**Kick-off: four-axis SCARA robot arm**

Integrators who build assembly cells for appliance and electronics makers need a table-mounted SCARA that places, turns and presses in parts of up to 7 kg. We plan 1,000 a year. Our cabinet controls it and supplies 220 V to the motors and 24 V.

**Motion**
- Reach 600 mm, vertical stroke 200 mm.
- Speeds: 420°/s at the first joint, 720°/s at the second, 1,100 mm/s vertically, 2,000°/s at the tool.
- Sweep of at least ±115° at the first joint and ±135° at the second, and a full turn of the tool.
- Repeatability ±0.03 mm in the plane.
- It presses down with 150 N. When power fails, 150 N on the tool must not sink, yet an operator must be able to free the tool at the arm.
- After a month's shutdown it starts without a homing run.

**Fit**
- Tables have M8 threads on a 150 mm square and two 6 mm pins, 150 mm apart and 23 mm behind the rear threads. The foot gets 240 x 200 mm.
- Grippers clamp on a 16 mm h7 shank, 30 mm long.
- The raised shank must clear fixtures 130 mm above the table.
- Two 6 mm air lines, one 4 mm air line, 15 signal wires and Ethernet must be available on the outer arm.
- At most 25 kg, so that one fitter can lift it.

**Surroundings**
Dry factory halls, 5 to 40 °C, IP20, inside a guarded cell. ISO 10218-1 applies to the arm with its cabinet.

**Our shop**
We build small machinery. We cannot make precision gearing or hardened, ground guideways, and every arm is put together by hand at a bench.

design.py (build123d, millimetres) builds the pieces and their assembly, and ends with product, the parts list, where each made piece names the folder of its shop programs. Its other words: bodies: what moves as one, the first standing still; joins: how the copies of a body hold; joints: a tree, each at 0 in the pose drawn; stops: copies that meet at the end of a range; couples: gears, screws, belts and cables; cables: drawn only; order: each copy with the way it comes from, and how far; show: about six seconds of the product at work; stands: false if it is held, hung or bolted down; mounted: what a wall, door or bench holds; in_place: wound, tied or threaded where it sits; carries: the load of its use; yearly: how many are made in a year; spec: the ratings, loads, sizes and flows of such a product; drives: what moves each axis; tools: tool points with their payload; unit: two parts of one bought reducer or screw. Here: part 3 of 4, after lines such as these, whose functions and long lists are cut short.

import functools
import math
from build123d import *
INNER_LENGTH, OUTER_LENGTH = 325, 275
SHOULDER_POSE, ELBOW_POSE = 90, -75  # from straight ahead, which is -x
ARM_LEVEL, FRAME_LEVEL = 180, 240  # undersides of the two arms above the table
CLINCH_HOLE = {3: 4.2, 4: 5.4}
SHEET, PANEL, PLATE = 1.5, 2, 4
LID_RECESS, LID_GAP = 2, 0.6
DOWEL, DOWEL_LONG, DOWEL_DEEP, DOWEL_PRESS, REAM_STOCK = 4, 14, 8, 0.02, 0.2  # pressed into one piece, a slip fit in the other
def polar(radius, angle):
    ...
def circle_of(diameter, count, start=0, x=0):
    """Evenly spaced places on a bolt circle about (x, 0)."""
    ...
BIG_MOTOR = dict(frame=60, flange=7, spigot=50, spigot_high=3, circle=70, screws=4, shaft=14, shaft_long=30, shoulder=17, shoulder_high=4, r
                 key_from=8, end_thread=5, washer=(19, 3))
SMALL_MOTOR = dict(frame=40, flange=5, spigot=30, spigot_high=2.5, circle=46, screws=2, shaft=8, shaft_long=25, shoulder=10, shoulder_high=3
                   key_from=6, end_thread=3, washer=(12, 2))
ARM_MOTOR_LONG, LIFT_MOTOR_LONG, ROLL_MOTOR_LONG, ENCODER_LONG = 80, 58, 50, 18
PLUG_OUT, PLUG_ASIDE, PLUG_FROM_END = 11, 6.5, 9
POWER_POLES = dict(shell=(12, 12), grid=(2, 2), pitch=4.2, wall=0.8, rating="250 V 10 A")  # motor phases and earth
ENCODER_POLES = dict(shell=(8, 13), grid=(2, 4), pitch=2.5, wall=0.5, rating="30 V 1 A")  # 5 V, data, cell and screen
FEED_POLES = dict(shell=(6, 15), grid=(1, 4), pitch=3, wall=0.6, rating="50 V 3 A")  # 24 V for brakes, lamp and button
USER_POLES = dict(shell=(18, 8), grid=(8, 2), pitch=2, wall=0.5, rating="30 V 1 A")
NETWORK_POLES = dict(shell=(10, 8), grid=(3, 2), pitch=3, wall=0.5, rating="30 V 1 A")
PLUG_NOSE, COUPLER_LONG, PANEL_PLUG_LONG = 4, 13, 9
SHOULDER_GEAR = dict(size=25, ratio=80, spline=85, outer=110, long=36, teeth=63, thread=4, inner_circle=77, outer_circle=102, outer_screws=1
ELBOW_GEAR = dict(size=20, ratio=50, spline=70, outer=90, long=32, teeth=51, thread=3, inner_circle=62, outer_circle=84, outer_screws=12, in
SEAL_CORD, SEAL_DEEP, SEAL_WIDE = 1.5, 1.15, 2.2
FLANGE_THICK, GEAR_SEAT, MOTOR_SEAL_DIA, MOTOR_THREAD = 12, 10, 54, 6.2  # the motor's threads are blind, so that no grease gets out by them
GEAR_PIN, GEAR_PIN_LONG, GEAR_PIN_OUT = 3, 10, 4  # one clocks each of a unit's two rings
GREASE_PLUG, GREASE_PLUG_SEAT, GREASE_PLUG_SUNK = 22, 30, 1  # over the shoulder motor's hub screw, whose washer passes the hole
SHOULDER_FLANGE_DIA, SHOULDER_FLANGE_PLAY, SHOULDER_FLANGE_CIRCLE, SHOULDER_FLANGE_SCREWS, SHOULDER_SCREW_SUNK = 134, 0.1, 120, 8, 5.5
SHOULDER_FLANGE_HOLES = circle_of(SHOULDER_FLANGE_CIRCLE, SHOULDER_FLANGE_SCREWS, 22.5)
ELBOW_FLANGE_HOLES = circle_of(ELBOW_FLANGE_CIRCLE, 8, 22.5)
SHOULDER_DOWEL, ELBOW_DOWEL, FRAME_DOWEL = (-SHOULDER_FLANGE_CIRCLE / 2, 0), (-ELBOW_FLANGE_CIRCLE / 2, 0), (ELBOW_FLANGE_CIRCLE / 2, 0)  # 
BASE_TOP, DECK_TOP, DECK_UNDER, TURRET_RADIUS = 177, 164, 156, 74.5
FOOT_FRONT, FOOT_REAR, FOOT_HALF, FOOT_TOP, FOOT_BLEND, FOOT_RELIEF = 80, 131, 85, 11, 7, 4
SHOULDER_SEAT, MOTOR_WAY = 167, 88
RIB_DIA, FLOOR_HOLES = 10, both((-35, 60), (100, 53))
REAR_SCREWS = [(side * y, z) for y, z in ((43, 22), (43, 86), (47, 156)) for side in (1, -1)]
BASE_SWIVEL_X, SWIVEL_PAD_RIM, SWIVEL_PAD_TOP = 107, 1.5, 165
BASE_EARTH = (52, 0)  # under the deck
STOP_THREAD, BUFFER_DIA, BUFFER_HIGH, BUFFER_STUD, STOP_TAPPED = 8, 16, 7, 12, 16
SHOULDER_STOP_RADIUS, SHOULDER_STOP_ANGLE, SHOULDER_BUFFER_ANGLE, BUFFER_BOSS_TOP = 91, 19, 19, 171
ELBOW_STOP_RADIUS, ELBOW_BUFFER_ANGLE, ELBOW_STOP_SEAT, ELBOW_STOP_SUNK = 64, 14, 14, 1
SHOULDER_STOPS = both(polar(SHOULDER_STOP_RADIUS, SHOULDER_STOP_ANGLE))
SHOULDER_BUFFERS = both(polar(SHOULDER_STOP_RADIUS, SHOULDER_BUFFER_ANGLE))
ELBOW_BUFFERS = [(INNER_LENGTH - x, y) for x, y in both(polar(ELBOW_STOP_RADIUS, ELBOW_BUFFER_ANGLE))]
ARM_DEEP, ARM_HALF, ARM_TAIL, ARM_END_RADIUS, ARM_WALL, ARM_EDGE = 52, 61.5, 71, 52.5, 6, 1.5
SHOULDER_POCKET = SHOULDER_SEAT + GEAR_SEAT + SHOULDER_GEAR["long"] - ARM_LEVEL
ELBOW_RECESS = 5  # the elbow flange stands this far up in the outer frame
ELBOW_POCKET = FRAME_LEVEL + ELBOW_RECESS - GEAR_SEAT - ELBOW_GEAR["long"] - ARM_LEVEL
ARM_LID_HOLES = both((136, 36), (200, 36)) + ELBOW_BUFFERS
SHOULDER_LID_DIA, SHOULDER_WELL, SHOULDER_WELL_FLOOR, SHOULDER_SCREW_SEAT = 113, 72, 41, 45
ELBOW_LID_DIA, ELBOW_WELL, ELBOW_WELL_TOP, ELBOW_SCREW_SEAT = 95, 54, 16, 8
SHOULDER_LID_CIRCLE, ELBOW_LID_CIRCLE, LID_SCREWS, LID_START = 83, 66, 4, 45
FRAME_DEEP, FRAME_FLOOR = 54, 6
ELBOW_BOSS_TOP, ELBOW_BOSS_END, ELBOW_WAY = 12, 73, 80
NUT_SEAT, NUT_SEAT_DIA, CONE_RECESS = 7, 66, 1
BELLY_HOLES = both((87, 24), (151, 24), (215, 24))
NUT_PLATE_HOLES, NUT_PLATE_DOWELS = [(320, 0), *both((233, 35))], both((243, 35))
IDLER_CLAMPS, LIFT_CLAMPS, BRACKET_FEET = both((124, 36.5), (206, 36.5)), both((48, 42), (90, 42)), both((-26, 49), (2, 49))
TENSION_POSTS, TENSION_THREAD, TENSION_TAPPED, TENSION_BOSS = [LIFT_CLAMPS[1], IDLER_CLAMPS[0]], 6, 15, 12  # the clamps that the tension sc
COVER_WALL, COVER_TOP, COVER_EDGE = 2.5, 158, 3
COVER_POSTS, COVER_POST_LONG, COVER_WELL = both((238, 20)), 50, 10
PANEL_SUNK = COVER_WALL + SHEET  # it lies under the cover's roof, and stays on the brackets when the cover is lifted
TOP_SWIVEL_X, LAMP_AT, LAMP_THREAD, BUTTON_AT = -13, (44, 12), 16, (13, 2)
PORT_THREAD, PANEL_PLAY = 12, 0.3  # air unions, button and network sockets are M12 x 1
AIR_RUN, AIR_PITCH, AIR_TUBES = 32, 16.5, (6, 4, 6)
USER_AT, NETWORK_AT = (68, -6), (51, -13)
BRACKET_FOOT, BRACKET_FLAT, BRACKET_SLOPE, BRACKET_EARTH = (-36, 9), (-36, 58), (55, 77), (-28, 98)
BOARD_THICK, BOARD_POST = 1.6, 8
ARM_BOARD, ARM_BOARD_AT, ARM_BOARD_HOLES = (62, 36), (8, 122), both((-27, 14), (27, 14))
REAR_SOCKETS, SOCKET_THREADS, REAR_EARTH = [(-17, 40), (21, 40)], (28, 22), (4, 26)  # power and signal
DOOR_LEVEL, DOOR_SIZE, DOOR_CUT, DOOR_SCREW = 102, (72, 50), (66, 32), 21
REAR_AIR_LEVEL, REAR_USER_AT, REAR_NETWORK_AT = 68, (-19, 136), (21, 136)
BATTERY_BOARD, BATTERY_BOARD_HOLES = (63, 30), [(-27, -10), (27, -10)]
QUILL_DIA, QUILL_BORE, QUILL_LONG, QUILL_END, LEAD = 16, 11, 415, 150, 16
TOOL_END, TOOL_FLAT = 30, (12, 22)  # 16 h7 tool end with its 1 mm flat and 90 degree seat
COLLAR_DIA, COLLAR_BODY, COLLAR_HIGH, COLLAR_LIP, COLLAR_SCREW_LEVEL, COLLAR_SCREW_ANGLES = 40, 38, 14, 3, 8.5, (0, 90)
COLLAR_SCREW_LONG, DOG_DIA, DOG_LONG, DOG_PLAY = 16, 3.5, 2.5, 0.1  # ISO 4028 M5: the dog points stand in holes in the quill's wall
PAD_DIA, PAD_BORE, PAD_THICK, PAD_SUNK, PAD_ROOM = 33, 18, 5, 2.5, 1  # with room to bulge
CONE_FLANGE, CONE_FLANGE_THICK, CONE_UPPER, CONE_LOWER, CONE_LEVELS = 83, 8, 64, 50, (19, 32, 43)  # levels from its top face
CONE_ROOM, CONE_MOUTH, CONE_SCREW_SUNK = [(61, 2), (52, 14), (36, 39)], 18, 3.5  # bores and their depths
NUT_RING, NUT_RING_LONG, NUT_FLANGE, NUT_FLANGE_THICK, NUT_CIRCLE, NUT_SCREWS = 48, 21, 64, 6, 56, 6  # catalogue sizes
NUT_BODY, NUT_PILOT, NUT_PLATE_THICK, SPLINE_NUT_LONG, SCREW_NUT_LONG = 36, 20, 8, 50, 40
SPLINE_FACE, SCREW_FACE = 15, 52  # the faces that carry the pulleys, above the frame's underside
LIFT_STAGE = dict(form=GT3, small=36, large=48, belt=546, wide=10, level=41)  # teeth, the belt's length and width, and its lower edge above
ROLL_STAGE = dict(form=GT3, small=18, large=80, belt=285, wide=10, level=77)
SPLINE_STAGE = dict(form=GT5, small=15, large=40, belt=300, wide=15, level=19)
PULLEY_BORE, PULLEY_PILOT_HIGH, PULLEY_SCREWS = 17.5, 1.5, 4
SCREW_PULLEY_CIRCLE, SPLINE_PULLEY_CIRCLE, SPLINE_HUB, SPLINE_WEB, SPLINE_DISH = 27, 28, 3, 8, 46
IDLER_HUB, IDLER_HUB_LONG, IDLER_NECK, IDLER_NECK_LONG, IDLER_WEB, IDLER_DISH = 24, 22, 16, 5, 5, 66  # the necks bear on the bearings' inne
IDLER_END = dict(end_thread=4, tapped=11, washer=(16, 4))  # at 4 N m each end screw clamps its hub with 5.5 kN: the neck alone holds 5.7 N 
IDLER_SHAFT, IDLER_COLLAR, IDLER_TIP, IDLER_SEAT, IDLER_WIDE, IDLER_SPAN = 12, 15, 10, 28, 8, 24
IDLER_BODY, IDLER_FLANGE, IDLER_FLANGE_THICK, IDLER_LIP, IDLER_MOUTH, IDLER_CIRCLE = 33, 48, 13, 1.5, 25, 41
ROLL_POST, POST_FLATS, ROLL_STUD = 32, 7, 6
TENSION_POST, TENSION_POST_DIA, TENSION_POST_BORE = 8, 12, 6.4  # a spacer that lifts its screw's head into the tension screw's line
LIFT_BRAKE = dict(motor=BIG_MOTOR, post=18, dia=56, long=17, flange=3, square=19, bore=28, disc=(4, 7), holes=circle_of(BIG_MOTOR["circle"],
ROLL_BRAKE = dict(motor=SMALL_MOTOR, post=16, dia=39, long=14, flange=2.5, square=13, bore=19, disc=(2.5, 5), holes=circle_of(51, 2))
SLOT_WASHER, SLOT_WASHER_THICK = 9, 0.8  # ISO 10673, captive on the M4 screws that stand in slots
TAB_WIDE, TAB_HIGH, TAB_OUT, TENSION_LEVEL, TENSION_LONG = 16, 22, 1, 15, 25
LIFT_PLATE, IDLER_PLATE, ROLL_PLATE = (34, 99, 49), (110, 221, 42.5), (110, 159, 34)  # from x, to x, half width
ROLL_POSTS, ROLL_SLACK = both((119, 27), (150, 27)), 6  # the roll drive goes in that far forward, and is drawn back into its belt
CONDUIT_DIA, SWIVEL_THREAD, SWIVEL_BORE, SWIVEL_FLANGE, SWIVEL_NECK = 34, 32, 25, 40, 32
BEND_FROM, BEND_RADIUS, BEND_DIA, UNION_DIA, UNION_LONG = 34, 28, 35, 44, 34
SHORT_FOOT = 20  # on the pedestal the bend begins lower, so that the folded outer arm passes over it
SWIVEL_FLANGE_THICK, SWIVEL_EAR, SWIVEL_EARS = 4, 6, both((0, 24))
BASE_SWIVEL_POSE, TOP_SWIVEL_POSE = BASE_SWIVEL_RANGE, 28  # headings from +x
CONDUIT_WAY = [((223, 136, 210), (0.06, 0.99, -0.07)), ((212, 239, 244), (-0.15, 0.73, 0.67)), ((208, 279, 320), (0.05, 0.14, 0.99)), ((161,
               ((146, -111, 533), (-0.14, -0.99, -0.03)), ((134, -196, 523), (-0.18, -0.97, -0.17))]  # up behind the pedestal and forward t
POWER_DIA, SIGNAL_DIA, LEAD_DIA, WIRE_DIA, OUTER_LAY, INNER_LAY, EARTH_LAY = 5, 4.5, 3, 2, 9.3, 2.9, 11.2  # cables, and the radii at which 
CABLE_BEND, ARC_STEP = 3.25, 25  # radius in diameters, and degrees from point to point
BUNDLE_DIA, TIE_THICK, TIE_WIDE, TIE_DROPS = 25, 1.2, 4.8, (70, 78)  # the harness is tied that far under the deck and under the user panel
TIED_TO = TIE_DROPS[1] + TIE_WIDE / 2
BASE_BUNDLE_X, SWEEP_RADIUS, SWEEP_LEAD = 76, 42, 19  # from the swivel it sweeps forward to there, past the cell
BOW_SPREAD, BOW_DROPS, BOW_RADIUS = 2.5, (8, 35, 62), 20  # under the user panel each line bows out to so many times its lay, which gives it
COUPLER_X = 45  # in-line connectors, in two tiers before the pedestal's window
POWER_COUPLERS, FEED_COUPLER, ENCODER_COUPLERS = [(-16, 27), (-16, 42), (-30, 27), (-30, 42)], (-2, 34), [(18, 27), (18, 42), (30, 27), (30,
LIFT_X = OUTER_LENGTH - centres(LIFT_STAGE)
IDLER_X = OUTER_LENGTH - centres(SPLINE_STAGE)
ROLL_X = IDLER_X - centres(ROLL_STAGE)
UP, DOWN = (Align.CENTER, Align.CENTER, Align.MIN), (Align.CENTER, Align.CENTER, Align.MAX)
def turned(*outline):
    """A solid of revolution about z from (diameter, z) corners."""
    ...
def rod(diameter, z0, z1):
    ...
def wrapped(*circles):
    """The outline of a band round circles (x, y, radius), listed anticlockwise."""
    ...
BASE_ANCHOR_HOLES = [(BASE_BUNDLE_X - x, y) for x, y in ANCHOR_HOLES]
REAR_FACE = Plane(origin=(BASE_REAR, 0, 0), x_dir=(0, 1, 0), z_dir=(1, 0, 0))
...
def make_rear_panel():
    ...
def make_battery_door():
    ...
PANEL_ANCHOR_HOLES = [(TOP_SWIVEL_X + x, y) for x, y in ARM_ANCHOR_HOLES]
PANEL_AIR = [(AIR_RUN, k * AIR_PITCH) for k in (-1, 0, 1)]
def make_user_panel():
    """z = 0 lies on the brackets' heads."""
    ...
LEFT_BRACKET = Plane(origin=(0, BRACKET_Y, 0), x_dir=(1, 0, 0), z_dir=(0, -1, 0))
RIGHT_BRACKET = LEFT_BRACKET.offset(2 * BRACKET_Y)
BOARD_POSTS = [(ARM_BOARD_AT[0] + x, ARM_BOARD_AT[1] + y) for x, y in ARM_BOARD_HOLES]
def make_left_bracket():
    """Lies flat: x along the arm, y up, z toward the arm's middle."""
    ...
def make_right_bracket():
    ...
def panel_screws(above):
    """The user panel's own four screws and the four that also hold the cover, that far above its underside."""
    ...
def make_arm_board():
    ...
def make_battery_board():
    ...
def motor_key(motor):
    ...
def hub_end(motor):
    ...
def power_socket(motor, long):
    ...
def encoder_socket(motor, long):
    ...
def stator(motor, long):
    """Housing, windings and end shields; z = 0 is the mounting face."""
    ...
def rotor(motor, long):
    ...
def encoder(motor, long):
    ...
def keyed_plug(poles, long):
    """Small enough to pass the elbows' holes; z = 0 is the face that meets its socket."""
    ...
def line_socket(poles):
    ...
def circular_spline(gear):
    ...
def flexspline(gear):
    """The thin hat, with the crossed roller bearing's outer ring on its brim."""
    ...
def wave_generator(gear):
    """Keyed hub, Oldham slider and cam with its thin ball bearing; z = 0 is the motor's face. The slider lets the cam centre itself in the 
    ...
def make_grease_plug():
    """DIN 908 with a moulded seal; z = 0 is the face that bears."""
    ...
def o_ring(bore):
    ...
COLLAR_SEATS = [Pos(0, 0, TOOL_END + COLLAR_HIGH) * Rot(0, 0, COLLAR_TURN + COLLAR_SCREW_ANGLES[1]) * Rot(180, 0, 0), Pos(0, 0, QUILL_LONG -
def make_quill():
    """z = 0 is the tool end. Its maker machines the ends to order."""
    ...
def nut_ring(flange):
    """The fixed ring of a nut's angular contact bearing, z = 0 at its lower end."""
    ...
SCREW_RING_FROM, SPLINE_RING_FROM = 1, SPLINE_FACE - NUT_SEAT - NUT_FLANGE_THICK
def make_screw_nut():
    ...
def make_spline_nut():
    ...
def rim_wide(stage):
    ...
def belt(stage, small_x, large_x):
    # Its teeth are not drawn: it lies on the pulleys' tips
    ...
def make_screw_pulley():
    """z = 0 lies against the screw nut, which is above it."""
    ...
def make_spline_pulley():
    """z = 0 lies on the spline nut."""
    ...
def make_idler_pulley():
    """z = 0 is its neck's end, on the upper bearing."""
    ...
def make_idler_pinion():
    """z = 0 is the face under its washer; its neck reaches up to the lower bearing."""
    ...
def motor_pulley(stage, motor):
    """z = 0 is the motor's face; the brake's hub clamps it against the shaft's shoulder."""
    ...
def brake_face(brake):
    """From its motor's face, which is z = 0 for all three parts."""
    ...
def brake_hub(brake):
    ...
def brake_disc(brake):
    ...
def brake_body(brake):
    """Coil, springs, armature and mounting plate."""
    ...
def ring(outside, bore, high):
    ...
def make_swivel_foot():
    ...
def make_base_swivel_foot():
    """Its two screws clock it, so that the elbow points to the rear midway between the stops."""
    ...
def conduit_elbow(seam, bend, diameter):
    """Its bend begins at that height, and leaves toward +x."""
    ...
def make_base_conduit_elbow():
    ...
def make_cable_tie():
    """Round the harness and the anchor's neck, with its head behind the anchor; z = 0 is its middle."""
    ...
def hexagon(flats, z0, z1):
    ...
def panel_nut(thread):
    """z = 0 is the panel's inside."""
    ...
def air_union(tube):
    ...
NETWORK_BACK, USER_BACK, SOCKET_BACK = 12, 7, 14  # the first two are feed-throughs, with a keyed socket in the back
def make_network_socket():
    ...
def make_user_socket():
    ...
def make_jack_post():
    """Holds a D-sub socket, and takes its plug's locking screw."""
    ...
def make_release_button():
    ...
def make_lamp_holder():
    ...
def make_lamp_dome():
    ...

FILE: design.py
def cable_socket(d):
    with BuildPart() as socket:
        add(turned((0, -SOCKET_BACK), (d, -SOCKET_BACK), (d, 0), (d + 5, 0), (d + 5, 3), (d + 1, 3), (d + 1, 20), (d - 1, 22), (d - 3, 22), (d - 3, 8), (0, 8)))
        with Locations((0, (d - 3.5) / 2, 8)):
            Box(2.5, 2.5, 14, align=UP)
    return socket.part


# ================================================================ bought: fasteners; z = 0 is the face that bears
CAP_HEAD, BUTTON_HEAD, HEX_KEY = {3: 5.5, 4: 7, 5: 8.5, 6: 10, 8: 13}, {3: (5.7, 1.65), 4: (7.6, 2.2)}, {3: 2.5, 4: 3, 5: 4, 6: 5, 8: 6}
NUTS, CLINCH_NUTS, LUG_THICK = {3: (5.5, 2.4), 4: (7, 3.2)}, {3: (6.3, 1.5), 4: (7.9, 2)}, 0.8  # across, and high


@functools.cache
def screw(standard, d, long):
    tip, key = [(d, 0.12 * d - long), (0.76 * d, -long), (0, -long)], HEX_KEY[d]
    if standard == "ISO4762":
        top, head = d, [(CAP_HEAD[d] * 0.9, d), (CAP_HEAD[d], 0.9 * d), (CAP_HEAD[d], 0), (d, 0)]
    elif standard == "ISO7380":
        wide, top = BUTTON_HEAD[d]
        key, head = key - 0.5, [(0.45 * wide, top), (0.9 * wide, 0.4 * top), (wide, 0.15 * top), (wide, 0), (d, 0)]
    elif standard == "ISO4017":
        top, key, head = 0, 0, [(d, 0)]
    elif standard == "ISO10642":
        top, key, head = 0, key - 0.5, [(2.24 * d, 0), (d, -0.62 * d)]
    else:
        top, key, head = 0, d / 2, [(d, 0)]
    if standard == "ISO4028":
        tip = [(d, DOG_LONG - long), (DOG_DIA, DOG_LONG - long), (DOG_DIA, -long), (0, -long)]
    with BuildPart() as piece:
        add(turned((0, top), *head, *tip))
        if key:
            add(hexagon(key, top - 0.4 * d, top), mode=Mode.SUBTRACT)
        else:
            add(hexagon(NUTS[d][0], 0, 0.7 * d))
    return piece.part


def washered_screw(standard, d, long):
    """ISO 10644: a screw with its captive washer."""
    with BuildPart() as piece:
        Cylinder(SLOT_WASHER / 2, SLOT_WASHER_THICK, align=UP)
        with Locations((0, 0, SLOT_WASHER_THICK)):
            add(screw(standard, d, long))
    return piece.part


def post(long, stud):
    """A hexagon standoff, tapped M4."""
    with BuildPart() as piece:
        add(Rot(0, 0, 30) * hexagon(POST_FLATS, 0, long))
        add(rod(4, long - 10 if stud else 0, long), mode=Mode.SUBTRACT)
        if stud:
            add(rod(4, -stud, 0))
    return piece.part


def make_stop_buffer():
    with BuildPart() as buffer:
        add(turned((0, -BUFFER_STUD), (STOP_THREAD, -BUFFER_STUD), (STOP_THREAD, 0), (BUFFER_DIA, 0), (BUFFER_DIA, BUFFER_HIGH - 1), (BUFFER_DIA - 2, BUFFER_HIGH), (0, BUFFER_HIGH)))
        add(hexagon(5, BUFFER_HIGH - 3, BUFFER_HIGH), mode=Mode.SUBTRACT)
    return buffer.part


def clinch_nut(d):
    wide, high = CLINCH_NUTS[d]
    return turned((d, -0.9), (CLINCH_HOLE[d], -0.9), (CLINCH_HOLE[d], 0), (wide, 0), (wide, high), (d, high))


def plain_nut(d):
    with BuildPart() as nut:
        add(hexagon(NUTS[d][0], 0, NUTS[d][1]))
        Hole(d / 2)
    return nut.part


def make_earth_lug():
    """Its barrel is bent up beside the nut, on +x."""
    with BuildPart() as lug:
        extrude(wrapped((0, 0, 4), (7, 0, 1.8)), amount=LUG_THICK)
        with Locations((7, 0)):
            Cylinder(1.8, 7, align=UP)
        Hole(4.3 / 2)
    return lug.part


def dowel(d, long):
    return turned((0, 0), (0.8 * d, 0), (d, 0.1 * d), (d, long - 0.1 * d), (0.8 * d, long), (0, long))


FLIP = Rot(180, 0, 0)
BASE = Location()
ARM = Rot(0, 0, 180 + SHOULDER_POSE) * Pos(0, 0, ARM_LEVEL)
FRAME = ARM * Pos(INNER_LENGTH, 0, FRAME_LEVEL - ARM_LEVEL) * Rot(0, 0, ELBOW_POSE)
RIM = FRAME * Pos(0, 0, FRAME_DEEP)
NOSE = FRAME * Pos(OUTER_LENGTH, 0)

SHOULDER_MOTOR = Pos(0, 0, SHOULDER_SEAT)
SHOULDER_SPLINE = SHOULDER_MOTOR * Pos(0, 0, GEAR_SEAT)
SHOULDER_HAT = ARM * Pos(0, 0, SHOULDER_POCKET - SHOULDER_GEAR["long"])
ELBOW_MOTOR = FRAME * Pos(0, 0, ELBOW_RECESS) * Rot(0, 180, 0)
ELBOW_SPLINE = ELBOW_MOTOR * Pos(0, 0, GEAR_SEAT)
ELBOW_HAT = ARM * Pos(INNER_LENGTH, 0, ELBOW_POCKET + ELBOW_GEAR["long"]) * Rot(0, 0, 360 / ELBOW_GEAR["outer_screws"]) * FLIP
LIFT_MOTOR = RIM * Pos(LIFT_X, 0, PLATE) * FLIP
ROLL_DECK = RIM * Pos(0, 0, PLATE + ROLL_POST)
ROLL_MOTOR = ROLL_DECK * Pos(ROLL_X, 0, PLATE) * Rot(0, 0, -90) * FLIP
IDLER = RIM * Pos(IDLER_X, 0, PLATE + IDLER_FLANGE_THICK)
IDLER_PINION = IDLER * Pos(0, 0, -IDLER_DEEP - IDLER_HUB_LONG)
IDLER_WASHERS = [IDLER * Pos(0, 0, IDLER_HUB_LONG), IDLER_PINION * FLIP]
SPLINE_NUT, SCREW_NUT = NOSE * Pos(0, 0, SPLINE_FACE), NOSE * Pos(0, 0, SCREW_FACE)
QUILL = NOSE * Pos(0, 0, QUILL_END - FRAME_LEVEL)
COLLARS = [QUILL * collar for collar in COLLAR_SEATS]
TOP_GAP = FRAME_LEVEL + CONE_RECESS - CONE_LEVELS[-1] - (QUILL_END + TOOL_END + COLLAR_HIGH + PAD_THICK - PAD_SUNK)
BOTTOM_GAP = QUILL_END + QUILL_LONG - COLLAR_HIGH - PAD_THICK + PAD_SUNK - (FRAME_LEVEL + SCREW_FACE + SCREW_NUT_LONG)

REAR = REAR_FACE.location
REAR_OUTSIDE = REAR * Pos(0, 0, PANEL)
DOOR = REAR_OUTSIDE * Pos(0, DOOR_LEVEL)
BATTERY = DOOR * Pos(0, 0, SHEET - BOARD_POST) * Rot(0, 180, 0)
LEFT, RIGHT = RIM * LEFT_BRACKET.location, RIM * RIGHT_BRACKET.location
BOARD = LEFT * Pos(*ARM_BOARD_AT, BOARD_POST)
PANEL_FLAT = RIM * PANEL_PLACE * Pos(0, 0, SHEET)
PANEL_SLOPE = RIM * PANEL_PLACE * PANEL_SLANT * Pos(0, 0, SHEET)
SWIVEL_PAD = Pos(BASE_SWIVEL_X, 0, SWIVEL_PAD_TOP)
BASE_SWIVEL = SWIVEL_PAD * Rot(0, 0, BASE_SWIVEL_POSE)
TOP_SWIVEL = PANEL_FLAT * Pos(TOP_SWIVEL_X, 0) * Rot(0, 0, TOP_SWIVEL_POSE - 180 - SHOULDER_POSE - ELBOW_POSE)
LAMP, BUTTON = PANEL_FLAT * Pos(LAMP_AT), PANEL_SLOPE * Pos(BUTTON_AT)
REAR_UNIONS, TOP_UNIONS = [REAR_OUTSIDE * Pos(p) * Rot(0, 0, 90) for p in REAR_AIR], [PANEL_SLOPE * Pos(p) for p in PANEL_AIR]
NETWORK_SOCKETS = [REAR_OUTSIDE * Pos(REAR_NETWORK_AT), PANEL_SLOPE * Pos(NETWORK_AT)]
USER_SOCKETS = [REAR_OUTSIDE * Pos(REAR_USER_AT), PANEL_SLOPE * Pos(USER_AT) * Rot(0, 0, 90)]
CABLE_SOCKETS = [REAR_OUTSIDE * Pos(p) for p in REAR_SOCKETS]
JACK_POSTS = [socket * Pos(x, y, 1) for socket in USER_SOCKETS for x, y in dsub_holes(0, 0, 0)]
EARTH_STUDS = [REAR_OUTSIDE * Pos(REAR_EARTH) * FLIP, LEFT * Pos(BRACKET_EARTH)]
EARTH_LUGS = [*[stud * Pos(0, 0, thick) * Rot(0, 0, -90) for stud, thick in zip(EARTH_STUDS, (PANEL, SHEET))], Pos(*BASE_EARTH, DECK_UNDER) * Rot(0, 0, -90) * FLIP]
MOTORS = [(SHOULDER_MOTOR, BIG_MOTOR, ARM_MOTOR_LONG), (ELBOW_MOTOR, BIG_MOTOR, ARM_MOTOR_LONG), (LIFT_MOTOR, BIG_MOTOR, LIFT_MOTOR_LONG), (ROLL_MOTOR, SMALL_MOTOR, ROLL_MOTOR_LONG)]
KEYED = [SHOULDER_MOTOR, ELBOW_MOTOR, LIFT_MOTOR]

ANCHORS = [Pos(BASE_BUNDLE_X, 0, DECK_UNDER) * Rot(0, 180, 0), RIM * PANEL_PLACE * Pos(TOP_SWIVEL_X, 0) * FLIP]
COUPLER_FACE = Plane.YZ.offset(COUPLER_X).location
POWER_JOINTS, ENCODER_JOINTS, FEED_JOINT = [COUPLER_FACE * Pos(p) for p in POWER_COUPLERS], [COUPLER_FACE * Pos(p) for p in ENCODER_COUPLERS], COUPLER_FACE * Pos(FEED_COUPLER)
USER_PLUGS, NETWORK_PLUGS = [p * Pos(0, 0, -USER_BACK) for p in USER_SOCKETS], [p * Pos(0, 0, -NETWORK_BACK) for p in NETWORK_SOCKETS]
DOWELS = [*[RIM * Pos(x, y, -DOWEL_DEEP) for x, y in NUT_PLATE_DOWELS], SHOULDER_MOTOR * Pos(*SHOULDER_DOWEL, -DOWEL_DEEP), ELBOW_MOTOR * Pos(*ELBOW_DOWEL, -DOWEL_LONG / 2)]
GEAR_PINS = [place for spline, hat, gear in ((SHOULDER_SPLINE, SHOULDER_HAT, SHOULDER_GEAR), (ELBOW_SPLINE, ELBOW_HAT, ELBOW_GEAR))
             for place in (spline * Pos(*spline_pin(gear), GEAR_PIN_OUT - GEAR_PIN_LONG), hat * Pos(*gear_pin(gear), gear["long"] - GEAR_PIN_OUT))]
SERVO_PLUGS, ENCODER_PLUGS = [[place * socket(motor, long) for place, motor, long in MOTORS] for socket in (power_socket, encoder_socket)]


def heads_up(place, z, places):
    return [place * Pos(x, y, z) for x, y in places]


def heads_down(place, z, places):
    return [place * Pos(x, y, z) * FLIP for x, y in places]


def on_washer(place, motor):
    return [place * Pos(0, 0, hub_end(motor) + motor["washer"][1])]


def rearward(x, y):
    """On the axis of a tension screw, whose tip bears on the head of the post's screw, in its plate's rear slot."""
    return RIM * Pos(x, y, TENSION_LEVEL) * Rot(0, -90, 0)


LOCK_NUTS = [rearward(size[0] - TAB_OUT - 2 * PLATE, y) for size, (_, y) in zip((LIFT_PLATE, IDLER_PLATE), TENSION_POSTS)]

# Cap screws are class 12.9. They, the spline nut's screws and the set screws go in with threadlocker, which is not drawn
CAP, BUTTON_SCREW, DOG, SUNK, HEX = "ISO4762", "ISO7380", "ISO4028", "ISO10642", "ISO4017"
SCREWS = {  # standard, thread, length, body, places
    "Shoulder spline screw": (CAP, 4, 16, "base", heads_down(SHOULDER_MOTOR, 4.5, spline_holes(SHOULDER_GEAR))),
    "Shoulder motor screw": (CAP, 4, 12, "base", heads_down(SHOULDER_MOTOR, -BIG_MOTOR["flange"], motor_holes(BIG_MOTOR))),
    "Shoulder flange screw": (CAP, 5, 16, "base", heads_up(SHOULDER_MOTOR, FLANGE_THICK - SHOULDER_SCREW_SUNK, SHOULDER_FLANGE_HOLES)),
    "Shoulder hub screw": (CAP, 5, 12, "shoulder rotor", on_washer(SHOULDER_MOTOR, BIG_MOTOR)),
    "Floor screw": (BUTTON_SCREW, 3, 8, "base", heads_down(BASE, FOOT_RELIEF - SHEET, FLOOR_HOLES)),
    "Rear screw": (CAP, 4, 10, "base", heads_up(REAR_OUTSIDE, 0, REAR_SCREWS)),
    "Door screw": (BUTTON_SCREW, 3, 6, "base", heads_up(REAR_OUTSIDE, SHEET, DOOR_SCREWS)),
    "Battery board screw": (BUTTON_SCREW, 3, 6, "base", heads_up(BATTERY, BOARD_THICK, BATTERY_BOARD_HOLES)),
    "Earth screw": (CAP, 4, 8, "base", [EARTH_LUGS[2] * Pos(0, 0, LUG_THICK)]),
    "Blanking screw": (SUNK, 4, 8, "base", [BLANK_FACE.location]),
    "Shoulder output screw": (CAP, 4, 30, "inner arm", heads_up(ARM, SHOULDER_SCREW_SEAT, gear_holes(SHOULDER_GEAR))),
    "Shoulder lid screw": (BUTTON_SCREW, 3, 8, "inner arm", heads_up(ARM, ARM_DEEP - LID_RECESS + SHEET, circle_of(SHOULDER_LID_CIRCLE, LID_SCREWS, LID_START))),
    "Arm lid screw": (BUTTON_SCREW, 3, 8, "inner arm", heads_down(ARM, LID_RECESS - SHEET, ARM_LID_HOLES)),
    "Shoulder stop screw": (CAP, STOP_THREAD, 16, "inner arm", heads_down(ARM, LID_RECESS - SHEET, SHOULDER_STOPS)),
    "Elbow output screw": (CAP, 3, 25, "inner arm", heads_down(ARM, ELBOW_SCREW_SEAT, gear_holes(ELBOW_GEAR, INNER_LENGTH))),
    "Elbow lid screw": (BUTTON_SCREW, 3, 8, "inner arm", heads_down(ARM, LID_RECESS - SHEET, circle_of(ELBOW_LID_CIRCLE, LID_SCREWS, LID_START, INNER_LENGTH))),
    "Elbow spline screw": (CAP, 3, 16, "outer arm", heads_down(ELBOW_MOTOR, 3.5, spline_holes(ELBOW_GEAR))),
    "Elbow motor screw": (CAP, 4, 12, "outer arm", heads_down(ELBOW_MOTOR, -BIG_MOTOR["flange"], motor_holes(BIG_MOTOR))),
    "Elbow flange screw": (CAP, 4, 16, "outer arm", heads_up(FRAME, ELBOW_BOSS_TOP, ELBOW_FLANGE_HOLES)),
    "Elbow hub screw": (CAP, 5, 12, "elbow rotor", on_washer(ELBOW_MOTOR, BIG_MOTOR)),
    "Elbow stop screw": (CAP, STOP_THREAD, 12, "outer arm", heads_down(FRAME, ELBOW_STOP_SUNK, [(ELBOW_STOP_RADIUS, 0)])),
    "Spline nut screw": (BUTTON_SCREW, 4, 12, "outer arm", heads_up(FRAME, NUT_SEAT + NUT_FLANGE_THICK, NUT_HOLES)),  # low heads: the pulley's flange runs 1.8 over them
    "Spline pulley screw": (CAP, 4, 16, "spline nut", heads_up(SPLINE_NUT, SPLINE_WEB, circle_of(SPLINE_PULLEY_CIRCLE, PULLEY_SCREWS, 45))),
    "Screw nut screw": (CAP, 4, 12, "outer arm", heads_up(RIM, NUT_PLATE_THICK + NUT_FLANGE_THICK, NUT_HOLES)),
    "Screw pulley screw": (CAP, 3, 20, "screw nut", heads_down(SCREW_NUT, -rim_wide(LIFT_STAGE), circle_of(SCREW_PULLEY_CIRCLE, PULLEY_SCREWS, 45))),
    "Nut plate screw": (CAP, 4, 16, "outer arm", heads_up(RIM, NUT_PLATE_THICK, NUT_PLATE_HOLES)),
    "Lift motor screw": (CAP, 4, 16, "outer arm", heads_down(LIFT_MOTOR, -BIG_MOTOR["flange"], motor_holes(BIG_MOTOR))),
    "Lift hub screw": (CAP, 5, 12, "lift rotor", on_washer(LIFT_MOTOR, BIG_MOTOR)),
    "Brake screw": (CAP, 4, 10, "outer arm", heads_up(LIFT_MOTOR, brake_face(LIFT_BRAKE) + LIFT_BRAKE["flange"], LIFT_BRAKE["holes"])),
    "Roll hub screw": (CAP, 3, 10, "roll rotor", on_washer(ROLL_MOTOR, SMALL_MOTOR)),
    "Roll brake screw": (CAP, 4, 10, "outer arm", heads_up(ROLL_MOTOR, brake_face(ROLL_BRAKE) + ROLL_BRAKE["flange"], ROLL_BRAKE["holes"])),
    "Lift plate screw": (CAP, 4, 12, "outer arm", heads_up(RIM, PLATE, LIFT_CLAMPS[:1] + LIFT_CLAMPS[2:])),
    "Idler plate screw": (HEX, 4, 12, "outer arm", heads_up(RIM, PLATE, IDLER_CLAMPS[1:])),  # a spanner reaches them under the idler pulley
    "Tension post screw": (CAP, TENSION_THREAD, 25, "outer arm", heads_up(RIM, PLATE + TENSION_POST, TENSION_POSTS)),  # half a turn loose while the belt is tensioned, then 8 N m
    "Tension screw": (HEX, 4, TENSION_LONG, "outer arm", [rearward(x - CAP_HEAD[TENSION_THREAD] / 2 - TENSION_LONG, y) for x, y in TENSION_POSTS]),
    "Idler housing screw": (BUTTON_SCREW, 3, 20, "outer arm", heads_up(IDLER, PANEL, IDLER_HOLES)),
    "Idler pulley screw": (CAP, IDLER_END["end_thread"], 12, "idler", [IDLER_WASHERS[0] * Pos(0, 0, IDLER_END["washer"][1])]),
    "Idler pinion screw": (CAP, IDLER_END["end_thread"], 12, "idler", [IDLER_WASHERS[1] * Pos(0, 0, IDLER_END["washer"][1])]),
    "Roll motor screw": (CAP, 4, 10, "outer arm", heads_up(ROLL_DECK, PLATE + SMALL_MOTOR["flange"], motor_holes(SMALL_MOTOR, ROLL_X))),
    "Roll plate screw": (CAP, 4, 10, "outer arm", heads_up(ROLL_DECK, PLATE, ROLL_POSTS)),
    "Cone screw": (CAP, 3, 10, "outer arm", heads_down(FRAME, CONE_RECESS - CONE_FLANGE_THICK + CONE_SCREW_SUNK, CONE_HOLES)),
    "Belly screw": (BUTTON_SCREW, 3, 6, "outer arm", heads_down(FRAME, -SHEET, BELLY_HOLES)),
    "Bracket screw": (CAP, 4, 10, "outer arm", heads_up(RIM, SHEET, BRACKET_FEET)),
    "Arm board screw": (BUTTON_SCREW, 3, 6, "outer arm", heads_up(BOARD, BOARD_THICK, ARM_BOARD_HOLES)),
    "Cover screw": (BUTTON_SCREW, 4, 10, "outer arm", heads_up(RIM, NUT_PLATE_THICK + COVER_POST_LONG + COVER_WALL, COVER_POSTS)),
    "Panel screw": (BUTTON_SCREW, 4, 6, "outer arm", [RIM * p for p in panel_screws(SHEET)[:4]]),
    "Roof screw": (BUTTON_SCREW, 4, 8, "outer arm", [RIM * p for p in panel_screws(PANEL_SUNK)[4:]]),
    "Collar screw": (DOG, 5, COLLAR_SCREW_LONG, "quill", [c * radial(angle, QUILL_DIA / 2 - DOG_LONG + COLLAR_SCREW_LONG, COLLAR_SCREW_LEVEL) for c in COLLARS for angle in COLLAR_SCREW_ANGLES]),
    "Base anchor screw": (BUTTON_SCREW, 3, 12, "base", heads_up(BASE, DECK_TOP, BASE_ANCHOR_HOLES)),
    "Arm anchor screw": (BUTTON_SCREW, 3, 6, "outer arm", heads_up(PANEL_FLAT, 0, PANEL_ANCHOR_HOLES)),
    "Swivel screw": (BUTTON_SCREW, 4, 12, "base", heads_up(SWIVEL_PAD, SWIVEL_FLANGE_THICK, SWIVEL_EARS)),
}
SLOT_SCREWS = ("Lift plate screw", "Idler plate screw", "Roll plate screw")  # class 10.9, with captive washers; 3 N m


def each(shape, places):
    return [place * shape for place in places]


def behind(places, thick):
    return [place * Pos(0, 0, -thick) for place in places]


def screws(name):
    standard, d, long, _, places = SCREWS[name]
    return each((washered_screw if name in SLOT_SCREWS else screw)(standard, d, long), places)


if __name__ == "__main__":
    seal_lift = SEAL_DEEP - SEAL_CORD / 2
    assembly = Compound(children=[
        make_pedestal(),  # Pedestal-1
        Pos(0, 0, FOOT_RELIEF - SHEET) * make_floor_plate(),  # Floor plate-1
        REAR * make_rear_panel(),  # Rear panel-1
        DOOR * make_battery_door(),  # Battery door-1
        BATTERY * make_battery_board(),  # Battery board-1
        SHOULDER_MOTOR * make_shoulder_flange(),  # Shoulder flange-1
        SHOULDER_SPLINE * circular_spline(SHOULDER_GEAR),  # Shoulder circular spline-1
        SHOULDER_HAT * flexspline(SHOULDER_GEAR),  # Shoulder flexspline-1
        SHOULDER_MOTOR * wave_generator(SHOULDER_GEAR),  # Shoulder wave generator-1
        SHOULDER_SPLINE * Pos(0, 0, seal_lift) * o_ring(SHOULDER_GEAR["inner_seal"]),  # Shoulder inner O-ring-1
        SHOULDER_HAT * Pos(0, 0, SHOULDER_GEAR["long"] - seal_lift) * o_ring(SHOULDER_GEAR["outer_seal"]),  # Shoulder outer O-ring-1
        *each(stator(BIG_MOTOR, ARM_MOTOR_LONG), KEYED[:2]),  # Arm motor stator
        *each(rotor(BIG_MOTOR, ARM_MOTOR_LONG), KEYED[:2]),  # Arm motor rotor
        *each(encoder(BIG_MOTOR, ARM_MOTOR_LONG), KEYED[:2]),  # Arm motor encoder
        *each(o_ring(BIG_MOTOR["spigot"]), [p * Pos(0, 0, seal_lift) for p in KEYED[:2]]),  # Motor O-ring
        *each(parallel_key(BIG_MOTOR["shaft"]), [p * motor_key(BIG_MOTOR) for p in KEYED]),  # Motor key
        *each(make_hub_washer(), [p * Pos(0, 0, hub_end(BIG_MOTOR)) for p in KEYED]),  # Hub washer
        *each(keyed_plug(POWER_POLES, PLUG_OUT), SERVO_PLUGS),  # Servo plug
        *each(keyed_plug(ENCODER_POLES, PLUG_OUT), ENCODER_PLUGS),  # Encoder plug
        ARM * make_inner_arm(),  # Inner arm-1
        ARM * Pos(0, 0, SHOULDER_WELL_FLOOR - GREASE_PLUG_SUNK) * make_grease_plug(),  # Grease plug-1
        *each(dowel(GEAR_PIN, GEAR_PIN_LONG), GEAR_PINS),  # Gear pin
        ARM * Pos(0, 0, ARM_DEEP - LID_RECESS) * make_shoulder_lid(),  # Shoulder lid-1
        ARM * Pos(0, 0, LID_RECESS - SHEET) * make_arm_lid(),  # Arm lid-1
        ARM * Pos(INNER_LENGTH, 0, LID_RECESS - SHEET) * make_elbow_lid(),  # Elbow lid-1
        *each(make_stop_buffer(), heads_up(BASE, BUFFER_BOSS_TOP, SHOULDER_BUFFERS) + heads_up(ARM, ARM_DEEP, ELBOW_BUFFERS)),  # Stop buffer
        ELBOW_MOTOR * make_elbow_flange(),  # Elbow flange-1
        ELBOW_SPLINE * circular_spline(ELBOW_GEAR),  # Elbow circular spline-1
        ELBOW_HAT * flexspline(ELBOW_GEAR),  # Elbow flexspline-1
        ELBOW_MOTOR * wave_generator(ELBOW_GEAR),  # Elbow wave generator-1
        ELBOW_SPLINE * Pos(0, 0, seal_lift) * o_ring(ELBOW_GEAR["inner_seal"]),  # Elbow inner O-ring-1
        ELBOW_HAT * Pos(0, 0, ELBOW_GEAR["long"] - seal_lift) * o_ring(ELBOW_GEAR["outer_seal"]),  # Elbow outer O-ring-1
        FRAME * make_outer_frame(),  # Outer frame-1
        FRAME * Pos(0, 0, -SHEET) * make_belly_plate(),  # Belly plate-1
        NOSE * Pos(0, 0, CONE_RECESS) * make_nose_cone(),  # Nose cone-1
        RIM * make_nut_plate(),  # Nut plate-1
        *each(dowel(DOWEL, DOWEL_LONG), DOWELS),  # Dowel
        SPLINE_NUT * FLIP * Pos(0, 0, SPLINE_RING_FROM) * nut_ring(0),  # Spline nut ring-1
        SPLINE_NUT * FLIP * make_spline_nut(),  # Spline nut-1
        SPLINE_NUT * make_spline_pulley(),  # Spline pulley-1
        SCREW_NUT * Pos(0, 0, SCREW_RING_FROM) * nut_ring(FRAME_DEEP + NUT_PLATE_THICK - SCREW_FACE - SCREW_RING_FROM),  # Screw nut ring-1
        SCREW_NUT * make_screw_nut(),  # Screw nut-1
        SCREW_NUT * make_screw_pulley(),  # Screw pulley-1
        QUILL * make_quill(),  # Quill-1
        *each(make_stop_collar(), COLLARS),  # Stop collar
        *each(make_collar_pad(), [c * Pos(0, 0, PAD_SUNK - PAD_THICK) for c in COLLARS]),  # Collar pad
        RIM * make_lift_plate(),  # Lift plate-1
        LIFT_MOTOR * stator(BIG_MOTOR, LIFT_MOTOR_LONG),  # Lift motor stator-1
        LIFT_MOTOR * rotor(BIG_MOTOR, LIFT_MOTOR_LONG),  # Lift motor rotor-1
        LIFT_MOTOR * encoder(BIG_MOTOR, LIFT_MOTOR_LONG),  # Lift motor encoder-1
        LIFT_MOTOR * motor_pulley(LIFT_STAGE, BIG_MOTOR),  # Lift pulley-1
        LIFT_MOTOR * brake_hub(LIFT_BRAKE),  # Brake hub-1
        LIFT_MOTOR * brake_disc(LIFT_BRAKE),  # Brake disc-1
        LIFT_MOTOR * brake_body(LIFT_BRAKE),  # Brake-1
        *each(post(LIFT_BRAKE["post"], 0), heads_up(LIFT_MOTOR, PLATE, LIFT_BRAKE["holes"])),  # Brake post
        FRAME * belt(LIFT_STAGE, LIFT_X, OUTER_LENGTH),  # Lift belt-1
        RIM * make_idler_plate(),  # Idler plate-1
        IDLER * make_idler_housing(),  # Idler housing-1
        IDLER * make_bearing_cap(),  # Bearing cap-1
        IDLER * make_idler_shaft(),  # Idler shaft-1
        *each(ring(17.1, IDLER_SHAFT, IDLER_WIDE), [IDLER * Pos(0, 0, -z) for z in (IDLER_WIDE, IDLER_DEEP)]),  # Bearing inner ring
        *each(ring(IDLER_SEAT, 17.2, IDLER_WIDE), [IDLER * Pos(0, 0, -z) for z in (IDLER_WIDE, IDLER_DEEP)]),  # Bearing outer ring
        IDLER * Pos(0, 0, -IDLER_SPAN) * make_bearing_spacer(),  # Bearing spacer-1
        IDLER * keyseat(IDLER_TIP, IDLER_KEYS[0]) * parallel_key(IDLER_TIP),  # Pulley key-1
        IDLER * keyseat(IDLER_TIP, IDLER_KEYS[1]) * parallel_key(IDLER_TIP),  # Pinion key-1
        IDLER * make_idler_pulley(),  # Idler pulley-1
        IDLER_PINION * make_idler_pinion(),  # Idler pinion-1
        *each(make_idler_washer(), IDLER_WASHERS),  # Idler washer
        FRAME * belt(SPLINE_STAGE, IDLER_X, OUTER_LENGTH),  # Spline belt-1
        *each(post(ROLL_POST, ROLL_STUD), heads_up(RIM, PLATE, ROLL_POSTS)),  # Roll post
        *each(ring(TENSION_POST_DIA, TENSION_POST_BORE, TENSION_POST), heads_up(RIM, PLATE, TENSION_POSTS)),  # Tension post
        *each(plain_nut(4), LOCK_NUTS),  # Lock nut
        ROLL_DECK * make_roll_plate(),  # Roll plate-1
        ROLL_MOTOR * stator(SMALL_MOTOR, ROLL_MOTOR_LONG),  # Roll motor stator-1
        ROLL_MOTOR * rotor(SMALL_MOTOR, ROLL_MOTOR_LONG),  # Roll motor rotor-1
        ROLL_MOTOR * encoder(SMALL_MOTOR, ROLL_MOTOR_LONG),  # Roll motor encoder-1
        ROLL_MOTOR * motor_key(SMALL_MOTOR) * parallel_key(SMALL_MOTOR["shaft"]),  # Roll key-1
        ROLL_MOTOR * motor_pulley(ROLL_STAGE, SMALL_MOTOR),  # Roll pinion-1
        ROLL_MOTOR * brake_hub(ROLL_BRAKE),  # Roll brake hub-1
        ROLL_MOTOR * Pos(0, 0, hub_end(SMALL_MOTOR)) * make_roll_washer(),  # Roll washer-1
        ROLL_MOTOR * brake_disc(ROLL_BRAKE),  # Roll brake disc-1
        ROLL_MOTOR * brake_body(ROLL_BRAKE),  # Roll brake-1
        *each(post(ROLL_BRAKE["post"], ROLL_STUD), heads_up(ROLL_MOTOR, PLATE, ROLL_BRAKE["holes"])),  # Roll brake post
        FRAME * belt(ROLL_STAGE, ROLL_X, IDLER_X),  # Roll belt-1
        LEFT * make_left_bracket(),  # Left bracket-1
        RIGHT * make_right_bracket(),  # Right bracket-1
        *each(clinch_nut(4), [RIM * p * FLIP for p in panel_screws(-SHEET)]),  # Bracket nut
        *each(clinch_nut(3), heads_down(REAR, 0, DOOR_SCREWS)),  # Door nut
        *each(ring(CLINCH_HOLE[3], 3, BOARD_POST), heads_up(LEFT, 0, BOARD_POSTS) + heads_down(DOOR, SHEET, BATTERY_BOARD_HOLES)),  # Board standoff
        *each(rod(4, 0, 10), EARTH_STUDS),  # Earth stud
        *each(make_earth_lug(), EARTH_LUGS),  # Earth lug
        *each(plain_nut(4), [p * Pos(0, 0, LUG_THICK) for p in EARTH_LUGS[:2]]),  # Earth nut
        BOARD * make_arm_board(),  # Arm board-1
        *each(post(COVER_POST_LONG, NUT_PLATE_THICK), heads_up(RIM, NUT_PLATE_THICK, COVER_POSTS)),  # Cover post
        RIM * make_top_cover(),  # Top cover-1
        RIM * PANEL_PLACE * make_user_panel(),  # User panel-1
        LAMP * make_lamp_holder(),  # Lamp holder-1
        LAMP * make_lamp_dome(),  # Lamp dome-1
        LAMP * Pos(0, 0, -SHEET) * panel_nut(LAMP_THREAD),  # Lamp nut-1
        BUTTON * make_release_button(),  # Brake release button-1
        *each(air_union(6), REAR_UNIONS[::2] + TOP_UNIONS[::2]),  # Large air union
        *each(air_union(4), [REAR_UNIONS[1], TOP_UNIONS[1]]),  # Small air union
        *each(make_network_socket(), NETWORK_SOCKETS),  # Network socket
        *each(make_user_socket(), USER_SOCKETS),  # User socket
        *each(make_jack_post(), JACK_POSTS),  # Jack post
        *each(plain_nut(3), [p * FLIP * Rot(0, 0, 30) for p in behind(JACK_POSTS[:2], 1 + PANEL) + behind(JACK_POSTS[2:], 1 + SHEET)]),  # Jack nut
        CABLE_SOCKETS[0] * cable_socket(SOCKET_THREADS[0]),  # Power socket-1
        CABLE_SOCKETS[1] * cable_socket(SOCKET_THREADS[1]),  # Signal socket-1
        CABLE_SOCKETS[0] * Pos(0, 0, -PANEL) * panel_nut(SOCKET_THREADS[0]),  # Power socket nut-1
        CABLE_SOCKETS[1] * Pos(0, 0, -PANEL) * panel_nut(SOCKET_THREADS[1]),  # Signal socket nut-1
        *each(panel_nut(PORT_THREAD), behind(REAR_UNIONS + NETWORK_SOCKETS[:1], PANEL) + behind(TOP_UNIONS + [NETWORK_SOCKETS[1], BUTTON], SHEET)),  # Port nut
        SWIVEL_PAD * make_base_swivel_foot(),  # Base swivel foot-1
        BASE_SWIVEL * make_base_conduit_elbow(),  # Base conduit elbow-1
        TOP_SWIVEL * make_swivel_foot(),  # Swivel foot-1
        TOP_SWIVEL * conduit_elbow(BEND_FROM, BEND_FROM, BEND_DIA),  # Conduit elbow-1
        PANEL_FLAT * Pos(TOP_SWIVEL_X, 0, -SHEET) * Rot(0, 0, 30) * panel_nut(SWIVEL_THREAD),  # Swivel nut-1
        ANCHORS[0] * make_harness_anchor(),  # Harness anchor-1
        ANCHORS[1] * make_arm_anchor(),  # Arm anchor-1
        *each(make_cable_tie(), [place * Pos(0, 0, z) for place in ANCHORS for z in TIE_DROPS]),  # Cable tie
        *each(keyed_plug(POWER_POLES, COUPLER_LONG), POWER_JOINTS),  # Harness plug
        *each(line_socket(POWER_POLES), POWER_JOINTS),  # Harness socket
        *each(keyed_plug(ENCODER_POLES, COUPLER_LONG), ENCODER_JOINTS),  # Feedback plug
        *each(line_socket(ENCODER_POLES), ENCODER_JOINTS),  # Feedback socket
        FEED_JOINT * keyed_plug(FEED_POLES, COUPLER_LONG),  # Brake feed plug-1
        FEED_JOINT * line_socket(FEED_POLES),  # Brake feed socket-1
        *each(keyed_plug(USER_POLES, PANEL_PLUG_LONG), USER_PLUGS),  # User plug
        *each(keyed_plug(NETWORK_POLES, PANEL_PLUG_LONG), NETWORK_PLUGS),  # Network plug
        *screws("Shoulder spline screw"),  # Shoulder spline screw
        *screws("Shoulder motor screw"),  # Shoulder motor screw

        *screws("Shoulder flange screw"),  # Shoulder flange screw
        *screws("Shoulder hub screw"),  # Shoulder hub screw
        *screws("Floor screw"),  # Floor screw
        *screws("Rear screw"),  # Rear screw
        *screws("Door screw"),  # Door screw
        *screws("Battery board screw"),  # Battery board screw
        *screws("Earth screw"),  # Earth screw
        *screws("Blanking screw"),  # Blanking screw
        *screws("Shoulder output screw"),  # Shoulder output screw
        *screws("Shoulder lid screw"),  # Shoulder lid screw
        *screws("Arm lid screw"),  # Arm lid screw
        *screws("Shoulder stop screw"),  # Shoulder stop screw
        *screws("Elbow output screw"),  # Elbow output screw
        *screws("Elbow lid screw"),  # Elbow lid screw
        *screws("Elbow spline screw"),  # Elbow spline screw
        *screws("Elbow motor screw"),  # Elbow motor screw
        *screws("Elbow flange screw"),  # Elbow flange screw
        *screws("Elbow hub screw"),  # Elbow hub screw
        *screws("Elbow stop screw"),  # Elbow stop screw
        *screws("Spline nut screw"),  # Spline nut screw
        *screws("Spline pulley screw"),  # Spline pulley screw
        *screws("Screw nut screw"),  # Screw nut screw
        *screws("Screw pulley screw"),  # Screw pulley screw
        *screws("Nut plate screw"),  # Nut plate screw
        *screws("Lift motor screw"),  # Lift motor screw
        *screws("Lift hub screw"),  # Lift hub screw
        *screws("Brake screw"),  # Brake screw
        *screws("Lift plate screw"),  # Lift plate screw
        *screws("Idler plate screw"),  # Idler plate screw
        *screws("Tension post screw"),  # Tension post screw
        *screws("Tension screw"),  # Tension screw
        *screws("Idler housing screw"),  # Idler housing screw
        *screws("Idler pulley screw"),  # Idler pulley screw
        *screws("Idler pinion screw"),  # Idler pinion screw
        *screws("Roll hub screw"),  # Roll hub screw
        *screws("Roll brake screw"),  # Roll brake screw
        *screws("Roll motor screw"),  # Roll motor screw
        *screws("Roll plate screw"),  # Roll plate screw
        *screws("Cone screw"),  # Cone screw
        *screws("Belly screw"),  # Belly screw
        *screws("Bracket screw"),  # Bracket screw
        *screws("Arm board screw"),  # Arm board screw
        *screws("Cover screw"),  # Cover screw
        *screws("Panel screw"),  # Panel screw
        *screws("Roof screw"),  # Roof screw
        *screws("Collar screw"),  # Collar screw
        *screws("Base anchor screw"),  # Base anchor screw
        *screws("Arm anchor screw"),  # Arm anchor screw
        *screws("Swivel screw"),  # Swivel screw
    ])


# ================================================================ cables
FORWARD, REARWARD, RISING, SINKING = (1, 0, 0), (-1, 0, 0), (0, 0, 1), (0, 0, -1)


def spot(body, place, at, way):
    """A point of a cable, with its direction."""
    here = (place * Pos(at)).position
    return [body, [round(v, 3) for v in here], [round(v, 4) for v in ((place * Pos(Vector(at) + Vector(way))).position - here).normalized()]]


def bent(body, place, radius, *corners):
    """Points along straight runs from corner to corner, with a bend at each."""
    corners = [Vector(corner) for corner in corners]
    ways = [(b - a).normalized() for a, b in zip(corners, corners[1:])]
    points = [(corners[0], ways[0])]
    for corner, before, after in zip(corners[1:], ways, ways[1:]):
        angle = before.get_angle(after)
        reach, steps = radius * math.tan(math.radians(angle / 2)), math.ceil(angle / ARC_STEP)
        arc = Edge.make_tangent_arc(corner - before * reach, before, corner + after * reach)
        points += [(arc @ (k / steps), arc % (k / steps)) for k in range(steps + 1)]
    return [spot(body, place, at, way) for at, way in [*points, (corners[-1], ways[-1])]]


def laid(d, start, way, end):
    """A cable from one point to another: straight on by the way's first number, round its corners, and straight in by its last."""
    (body, first, outward), (out, *corners, back), (_, last, inward) = start, way, end
    corners = [((BASE if body == "base" else RIM) * Pos(corner)).position for corner in corners]
    return bent(body, BASE, CABLE_BEND * d, first, Vector(first) + Vector(outward) * out, *corners, Vector(last) - Vector(inward) * back, last)


def arch():
    """The conduit's middle, from one elbow's union to the other's."""
    end = BEND_RADIUS + UNION_LONG - 5
    middle = [spot("base swivel" if k < len(CONDUIT_WAY) / 2 else "top swivel", BASE, at, way) for k, (at, way) in enumerate(CONDUIT_WAY)]
    return [spot("base swivel", BASE_SWIVEL, (end, 0, SHORT_FOOT + BEND_RADIUS), FORWARD), *middle, spot("top swivel", TOP_SWIVEL, (end, 0, BEND_FROM + BEND_RADIUS), REARWARD)]


@functools.cache
def trunk():
    """The harness's middle: from the ties in the pedestal up through its deck, along the conduit, and down the outer arm's elbow."""
    tied, union = DECK_UNDER - TIE_DROPS[0] + TIE_WIDE / 2, BEND_RADIUS + 5
    low, high = SHORT_FOOT + BEND_RADIUS, BEND_FROM + BEND_RADIUS
    return [*bent("base", BASE, SWEEP_RADIUS, (BASE_BUNDLE_X, 0, DECK_UNDER - TIED_TO), (BASE_BUNDLE_X, 0, tied + SWEEP_LEAD), (BASE_SWIVEL_X, 0, DECK_UNDER - SWEEP_LEAD), (BASE_SWIVEL_X, 0, DECK_TOP)),
            *bent("base swivel", BASE_SWIVEL, BEND_RADIUS, (0, 0, SHORT_FOOT - 5), (0, 0, low), (union, 0, low)), *arch(),
            *bent("top swivel", TOP_SWIVEL, BEND_RADIUS, (union, 0, high), (0, 0, high), (0, 0, BEND_FROM - 5))]


def threaded(radius, angle):
    """A line from tie to tie. It keeps its place in the bundle, which is given as it lies in the outer arm."""
    lay, bow = polar(radius, -angle), polar(BOW_SPREAD * radius, -angle)
    points = bent("outer arm", ANCHORS[1], BOW_RADIUS, (*lay, 0), *[(*at, drop) for at, drop in zip((lay, bow, lay), BOW_DROPS)], (*lay, TIED_TO))
    aside, before = Vector(points[0][1]) - ANCHORS[1].position, Vector(SINKING)
    for body, at, way in trunk()[::-1]:
        way = Vector(way)
        aside, before = aside - (before + way) * aside.dot(way) / (1 + before.dot(way)), way
        points.insert(0, spot(body, BASE, Vector(at) + aside, way))
    return points


def leaving(body, place, depth, x=0, y=0):
    return spot(body, place, (x, y, -depth), SINKING)


def entering(body, place, depth, x=0, y=0):
    return spot(body, place, (x, y, -depth), RISING)


def coupled(joint):
    """Where a line leaves its in-line plug."""
    return leaving("base", joint, COUPLER_LONG)


def from_pin(socket, radius, angle):
    """Where a lead leaves the power or the signal socket."""
    return leaving("base", CABLE_SOCKETS[socket], SOCKET_BACK, *polar(radius, angle))


def sideways(body, plug, poles, long, way):
    """Into the side of an angled plug."""
    return spot(body, plug, (0, -way * poles["shell"][1] / 2, -long / 2), (0, way, 0))


def plugged(places, poles, k):
    """The roll motor's plugs take their cables from the shaft's side, the others from the tail's."""
    return sideways("outer arm" if k else "base", places[k], poles, PLUG_OUT, 1 if k == 3 else -1)


def on_lug(body, k):
    return spot(body, EARTH_LUGS[k], (7, 0, 7), SINKING)


def header(body, board, at, way):
    return spot(body, board, (*at, BOARD_THICK + 7), (0, 0, way))


def cable(d, finish, *points):
    return {"d": d, "finish": finish, "through": list(points)}


def pigtail(d, finish, pin, joint):
    """From a socket of the rear panel to an in-line socket."""
    return cable(d, finish, *laid(d, pin, PIGTAIL_WAY, spot("base", joint, (0, 0, COUPLER_LONG), SINKING)))


def harness_line(name, d, finish, lay, start, end):
    middle = threaded(*lay)
    return cable(d, finish, *laid(d, start, BASE_WAYS[name], middle[0]), *middle[1:-1], *laid(d, middle[-1], ARM_WAYS[name], end))


ARM_HEADERS = {"feed": (20, 0), "button": (9, 12), "lamp": (9, 4), "lift brake": (9, -4), "roll brake": (9, -12)}
BATTERY_HEADERS = [(x, -10) for x in (-18.5, -10.5, -2.5, 5.5)]
ORANGE, VIOLET, GREY, BLUE, EARTH, BLACK, RED = "orange plastic", "#6a4a9c plastic", "grey plastic", "blue plastic", "green plastic", "black plastic", "red plastic"

HARNESS = {  # diameter, colour, place in the bundle, and the ends in the pedestal and in the outer arm
    "elbow power": (POWER_DIA, ORANGE, (OUTER_LAY, 200), coupled(POWER_JOINTS[1]), plugged(SERVO_PLUGS, POWER_POLES, 1)),
    "lift power": (POWER_DIA, ORANGE, (OUTER_LAY, 40), coupled(POWER_JOINTS[2]), plugged(SERVO_PLUGS, POWER_POLES, 2)),
    "roll power": (POWER_DIA, ORANGE, (OUTER_LAY, 240), coupled(POWER_JOINTS[3]), plugged(SERVO_PLUGS, POWER_POLES, 3)),
    "elbow encoder": (SIGNAL_DIA, VIOLET, (OUTER_LAY, 160), coupled(ENCODER_JOINTS[1]), plugged(ENCODER_PLUGS, ENCODER_POLES, 1)),
    "lift encoder": (SIGNAL_DIA, VIOLET, (INNER_LAY, 60), coupled(ENCODER_JOINTS[2]), plugged(ENCODER_PLUGS, ENCODER_POLES, 2)),
    "roll encoder": (SIGNAL_DIA, VIOLET, (INNER_LAY, 180), coupled(ENCODER_JOINTS[3]), plugged(ENCODER_PLUGS, ENCODER_POLES, 3)),
    "feed": (SIGNAL_DIA, GREY, (OUTER_LAY, 120), coupled(FEED_JOINT), header("outer arm", BOARD, ARM_HEADERS["feed"], -1)),
    "earth": (WIRE_DIA, EARTH, (EARTH_LAY, 140), from_pin(0, 11.5, 35), on_lug("outer arm", 1)),
    **{f"air {k + 1}": (AIR_TUBES[k], finish, (OUTER_LAY, angle), leaving("base", REAR_UNIONS[k], 5), entering("outer arm", TOP_UNIONS[k], 8))
       for k, (finish, angle) in enumerate(((BLUE, 280), (BLUE, 0), (GREY, 80)))},
    "user": (SIGNAL_DIA, BLACK, (INNER_LAY, 300), leaving("base", USER_PLUGS[0], PANEL_PLUG_LONG), sideways("outer arm", USER_PLUGS[1], USER_POLES, PANEL_PLUG_LONG, -1)),
    "network": (SIGNAL_DIA, "teal plastic", (OUTER_LAY, 320), leaving("base", NETWORK_PLUGS[0], PANEL_PLUG_LONG), entering("outer arm", NETWORK_PLUGS[1], PANEL_PLUG_LONG)),
}
LEADS = {  # within one link: diameter, colour and both ends
    "shoulder power": (POWER_DIA, ORANGE, coupled(POWER_JOINTS[0]), plugged(SERVO_PLUGS, POWER_POLES, 0)),
    "shoulder encoder": (SIGNAL_DIA, VIOLET, coupled(ENCODER_JOINTS[0]), plugged(ENCODER_PLUGS, ENCODER_POLES, 0)),
    "panel earth": (WIRE_DIA, EARTH, from_pin(0, 11.5, 325), on_lug("base", 0)),
    "pedestal earth": (WIRE_DIA, EARTH, from_pin(0, 11.5, 108), on_lug("base", 2)),
    **{f"cell {k + 1}": (WIRE_DIA, RED, header("base", BATTERY, at, 1), entering("base", CABLE_SOCKETS[1], SOCKET_BACK, 0, 7.5 - 3 * k)) for k, at in enumerate(BATTERY_HEADERS)},
    "lift brake": (LEAD_DIA, BLACK, header("outer arm", BOARD, ARM_HEADERS["lift brake"], 1), spot("outer arm", RIM, (LIFT_X - 6, LIFT_BRAKE["dia"] / 2, -31), (1, -0.4, 0))),
    "roll brake": (LEAD_DIA, BLACK, header("outer arm", BOARD, ARM_HEADERS["roll brake"], 1), spot("outer arm", RIM, (ROLL_X - ROLL_BRAKE["dia"] / 2, 0, 11), FORWARD)),
    "lamp": (WIRE_DIA, RED, header("outer arm", BOARD, ARM_HEADERS["lamp"], 1), entering("outer arm", LAMP, 20)),
    "button": (WIRE_DIA, "white plastic", header("outer arm", BOARD, ARM_HEADERS["button"], 1), entering("outer arm", BUTTON, 16)),
}

# In the pedestal each line has a service loop, so that the rear panel can be drawn back 140 with all nine in-line connectors outside the window
PIGTAIL_WAY = (15, 10)
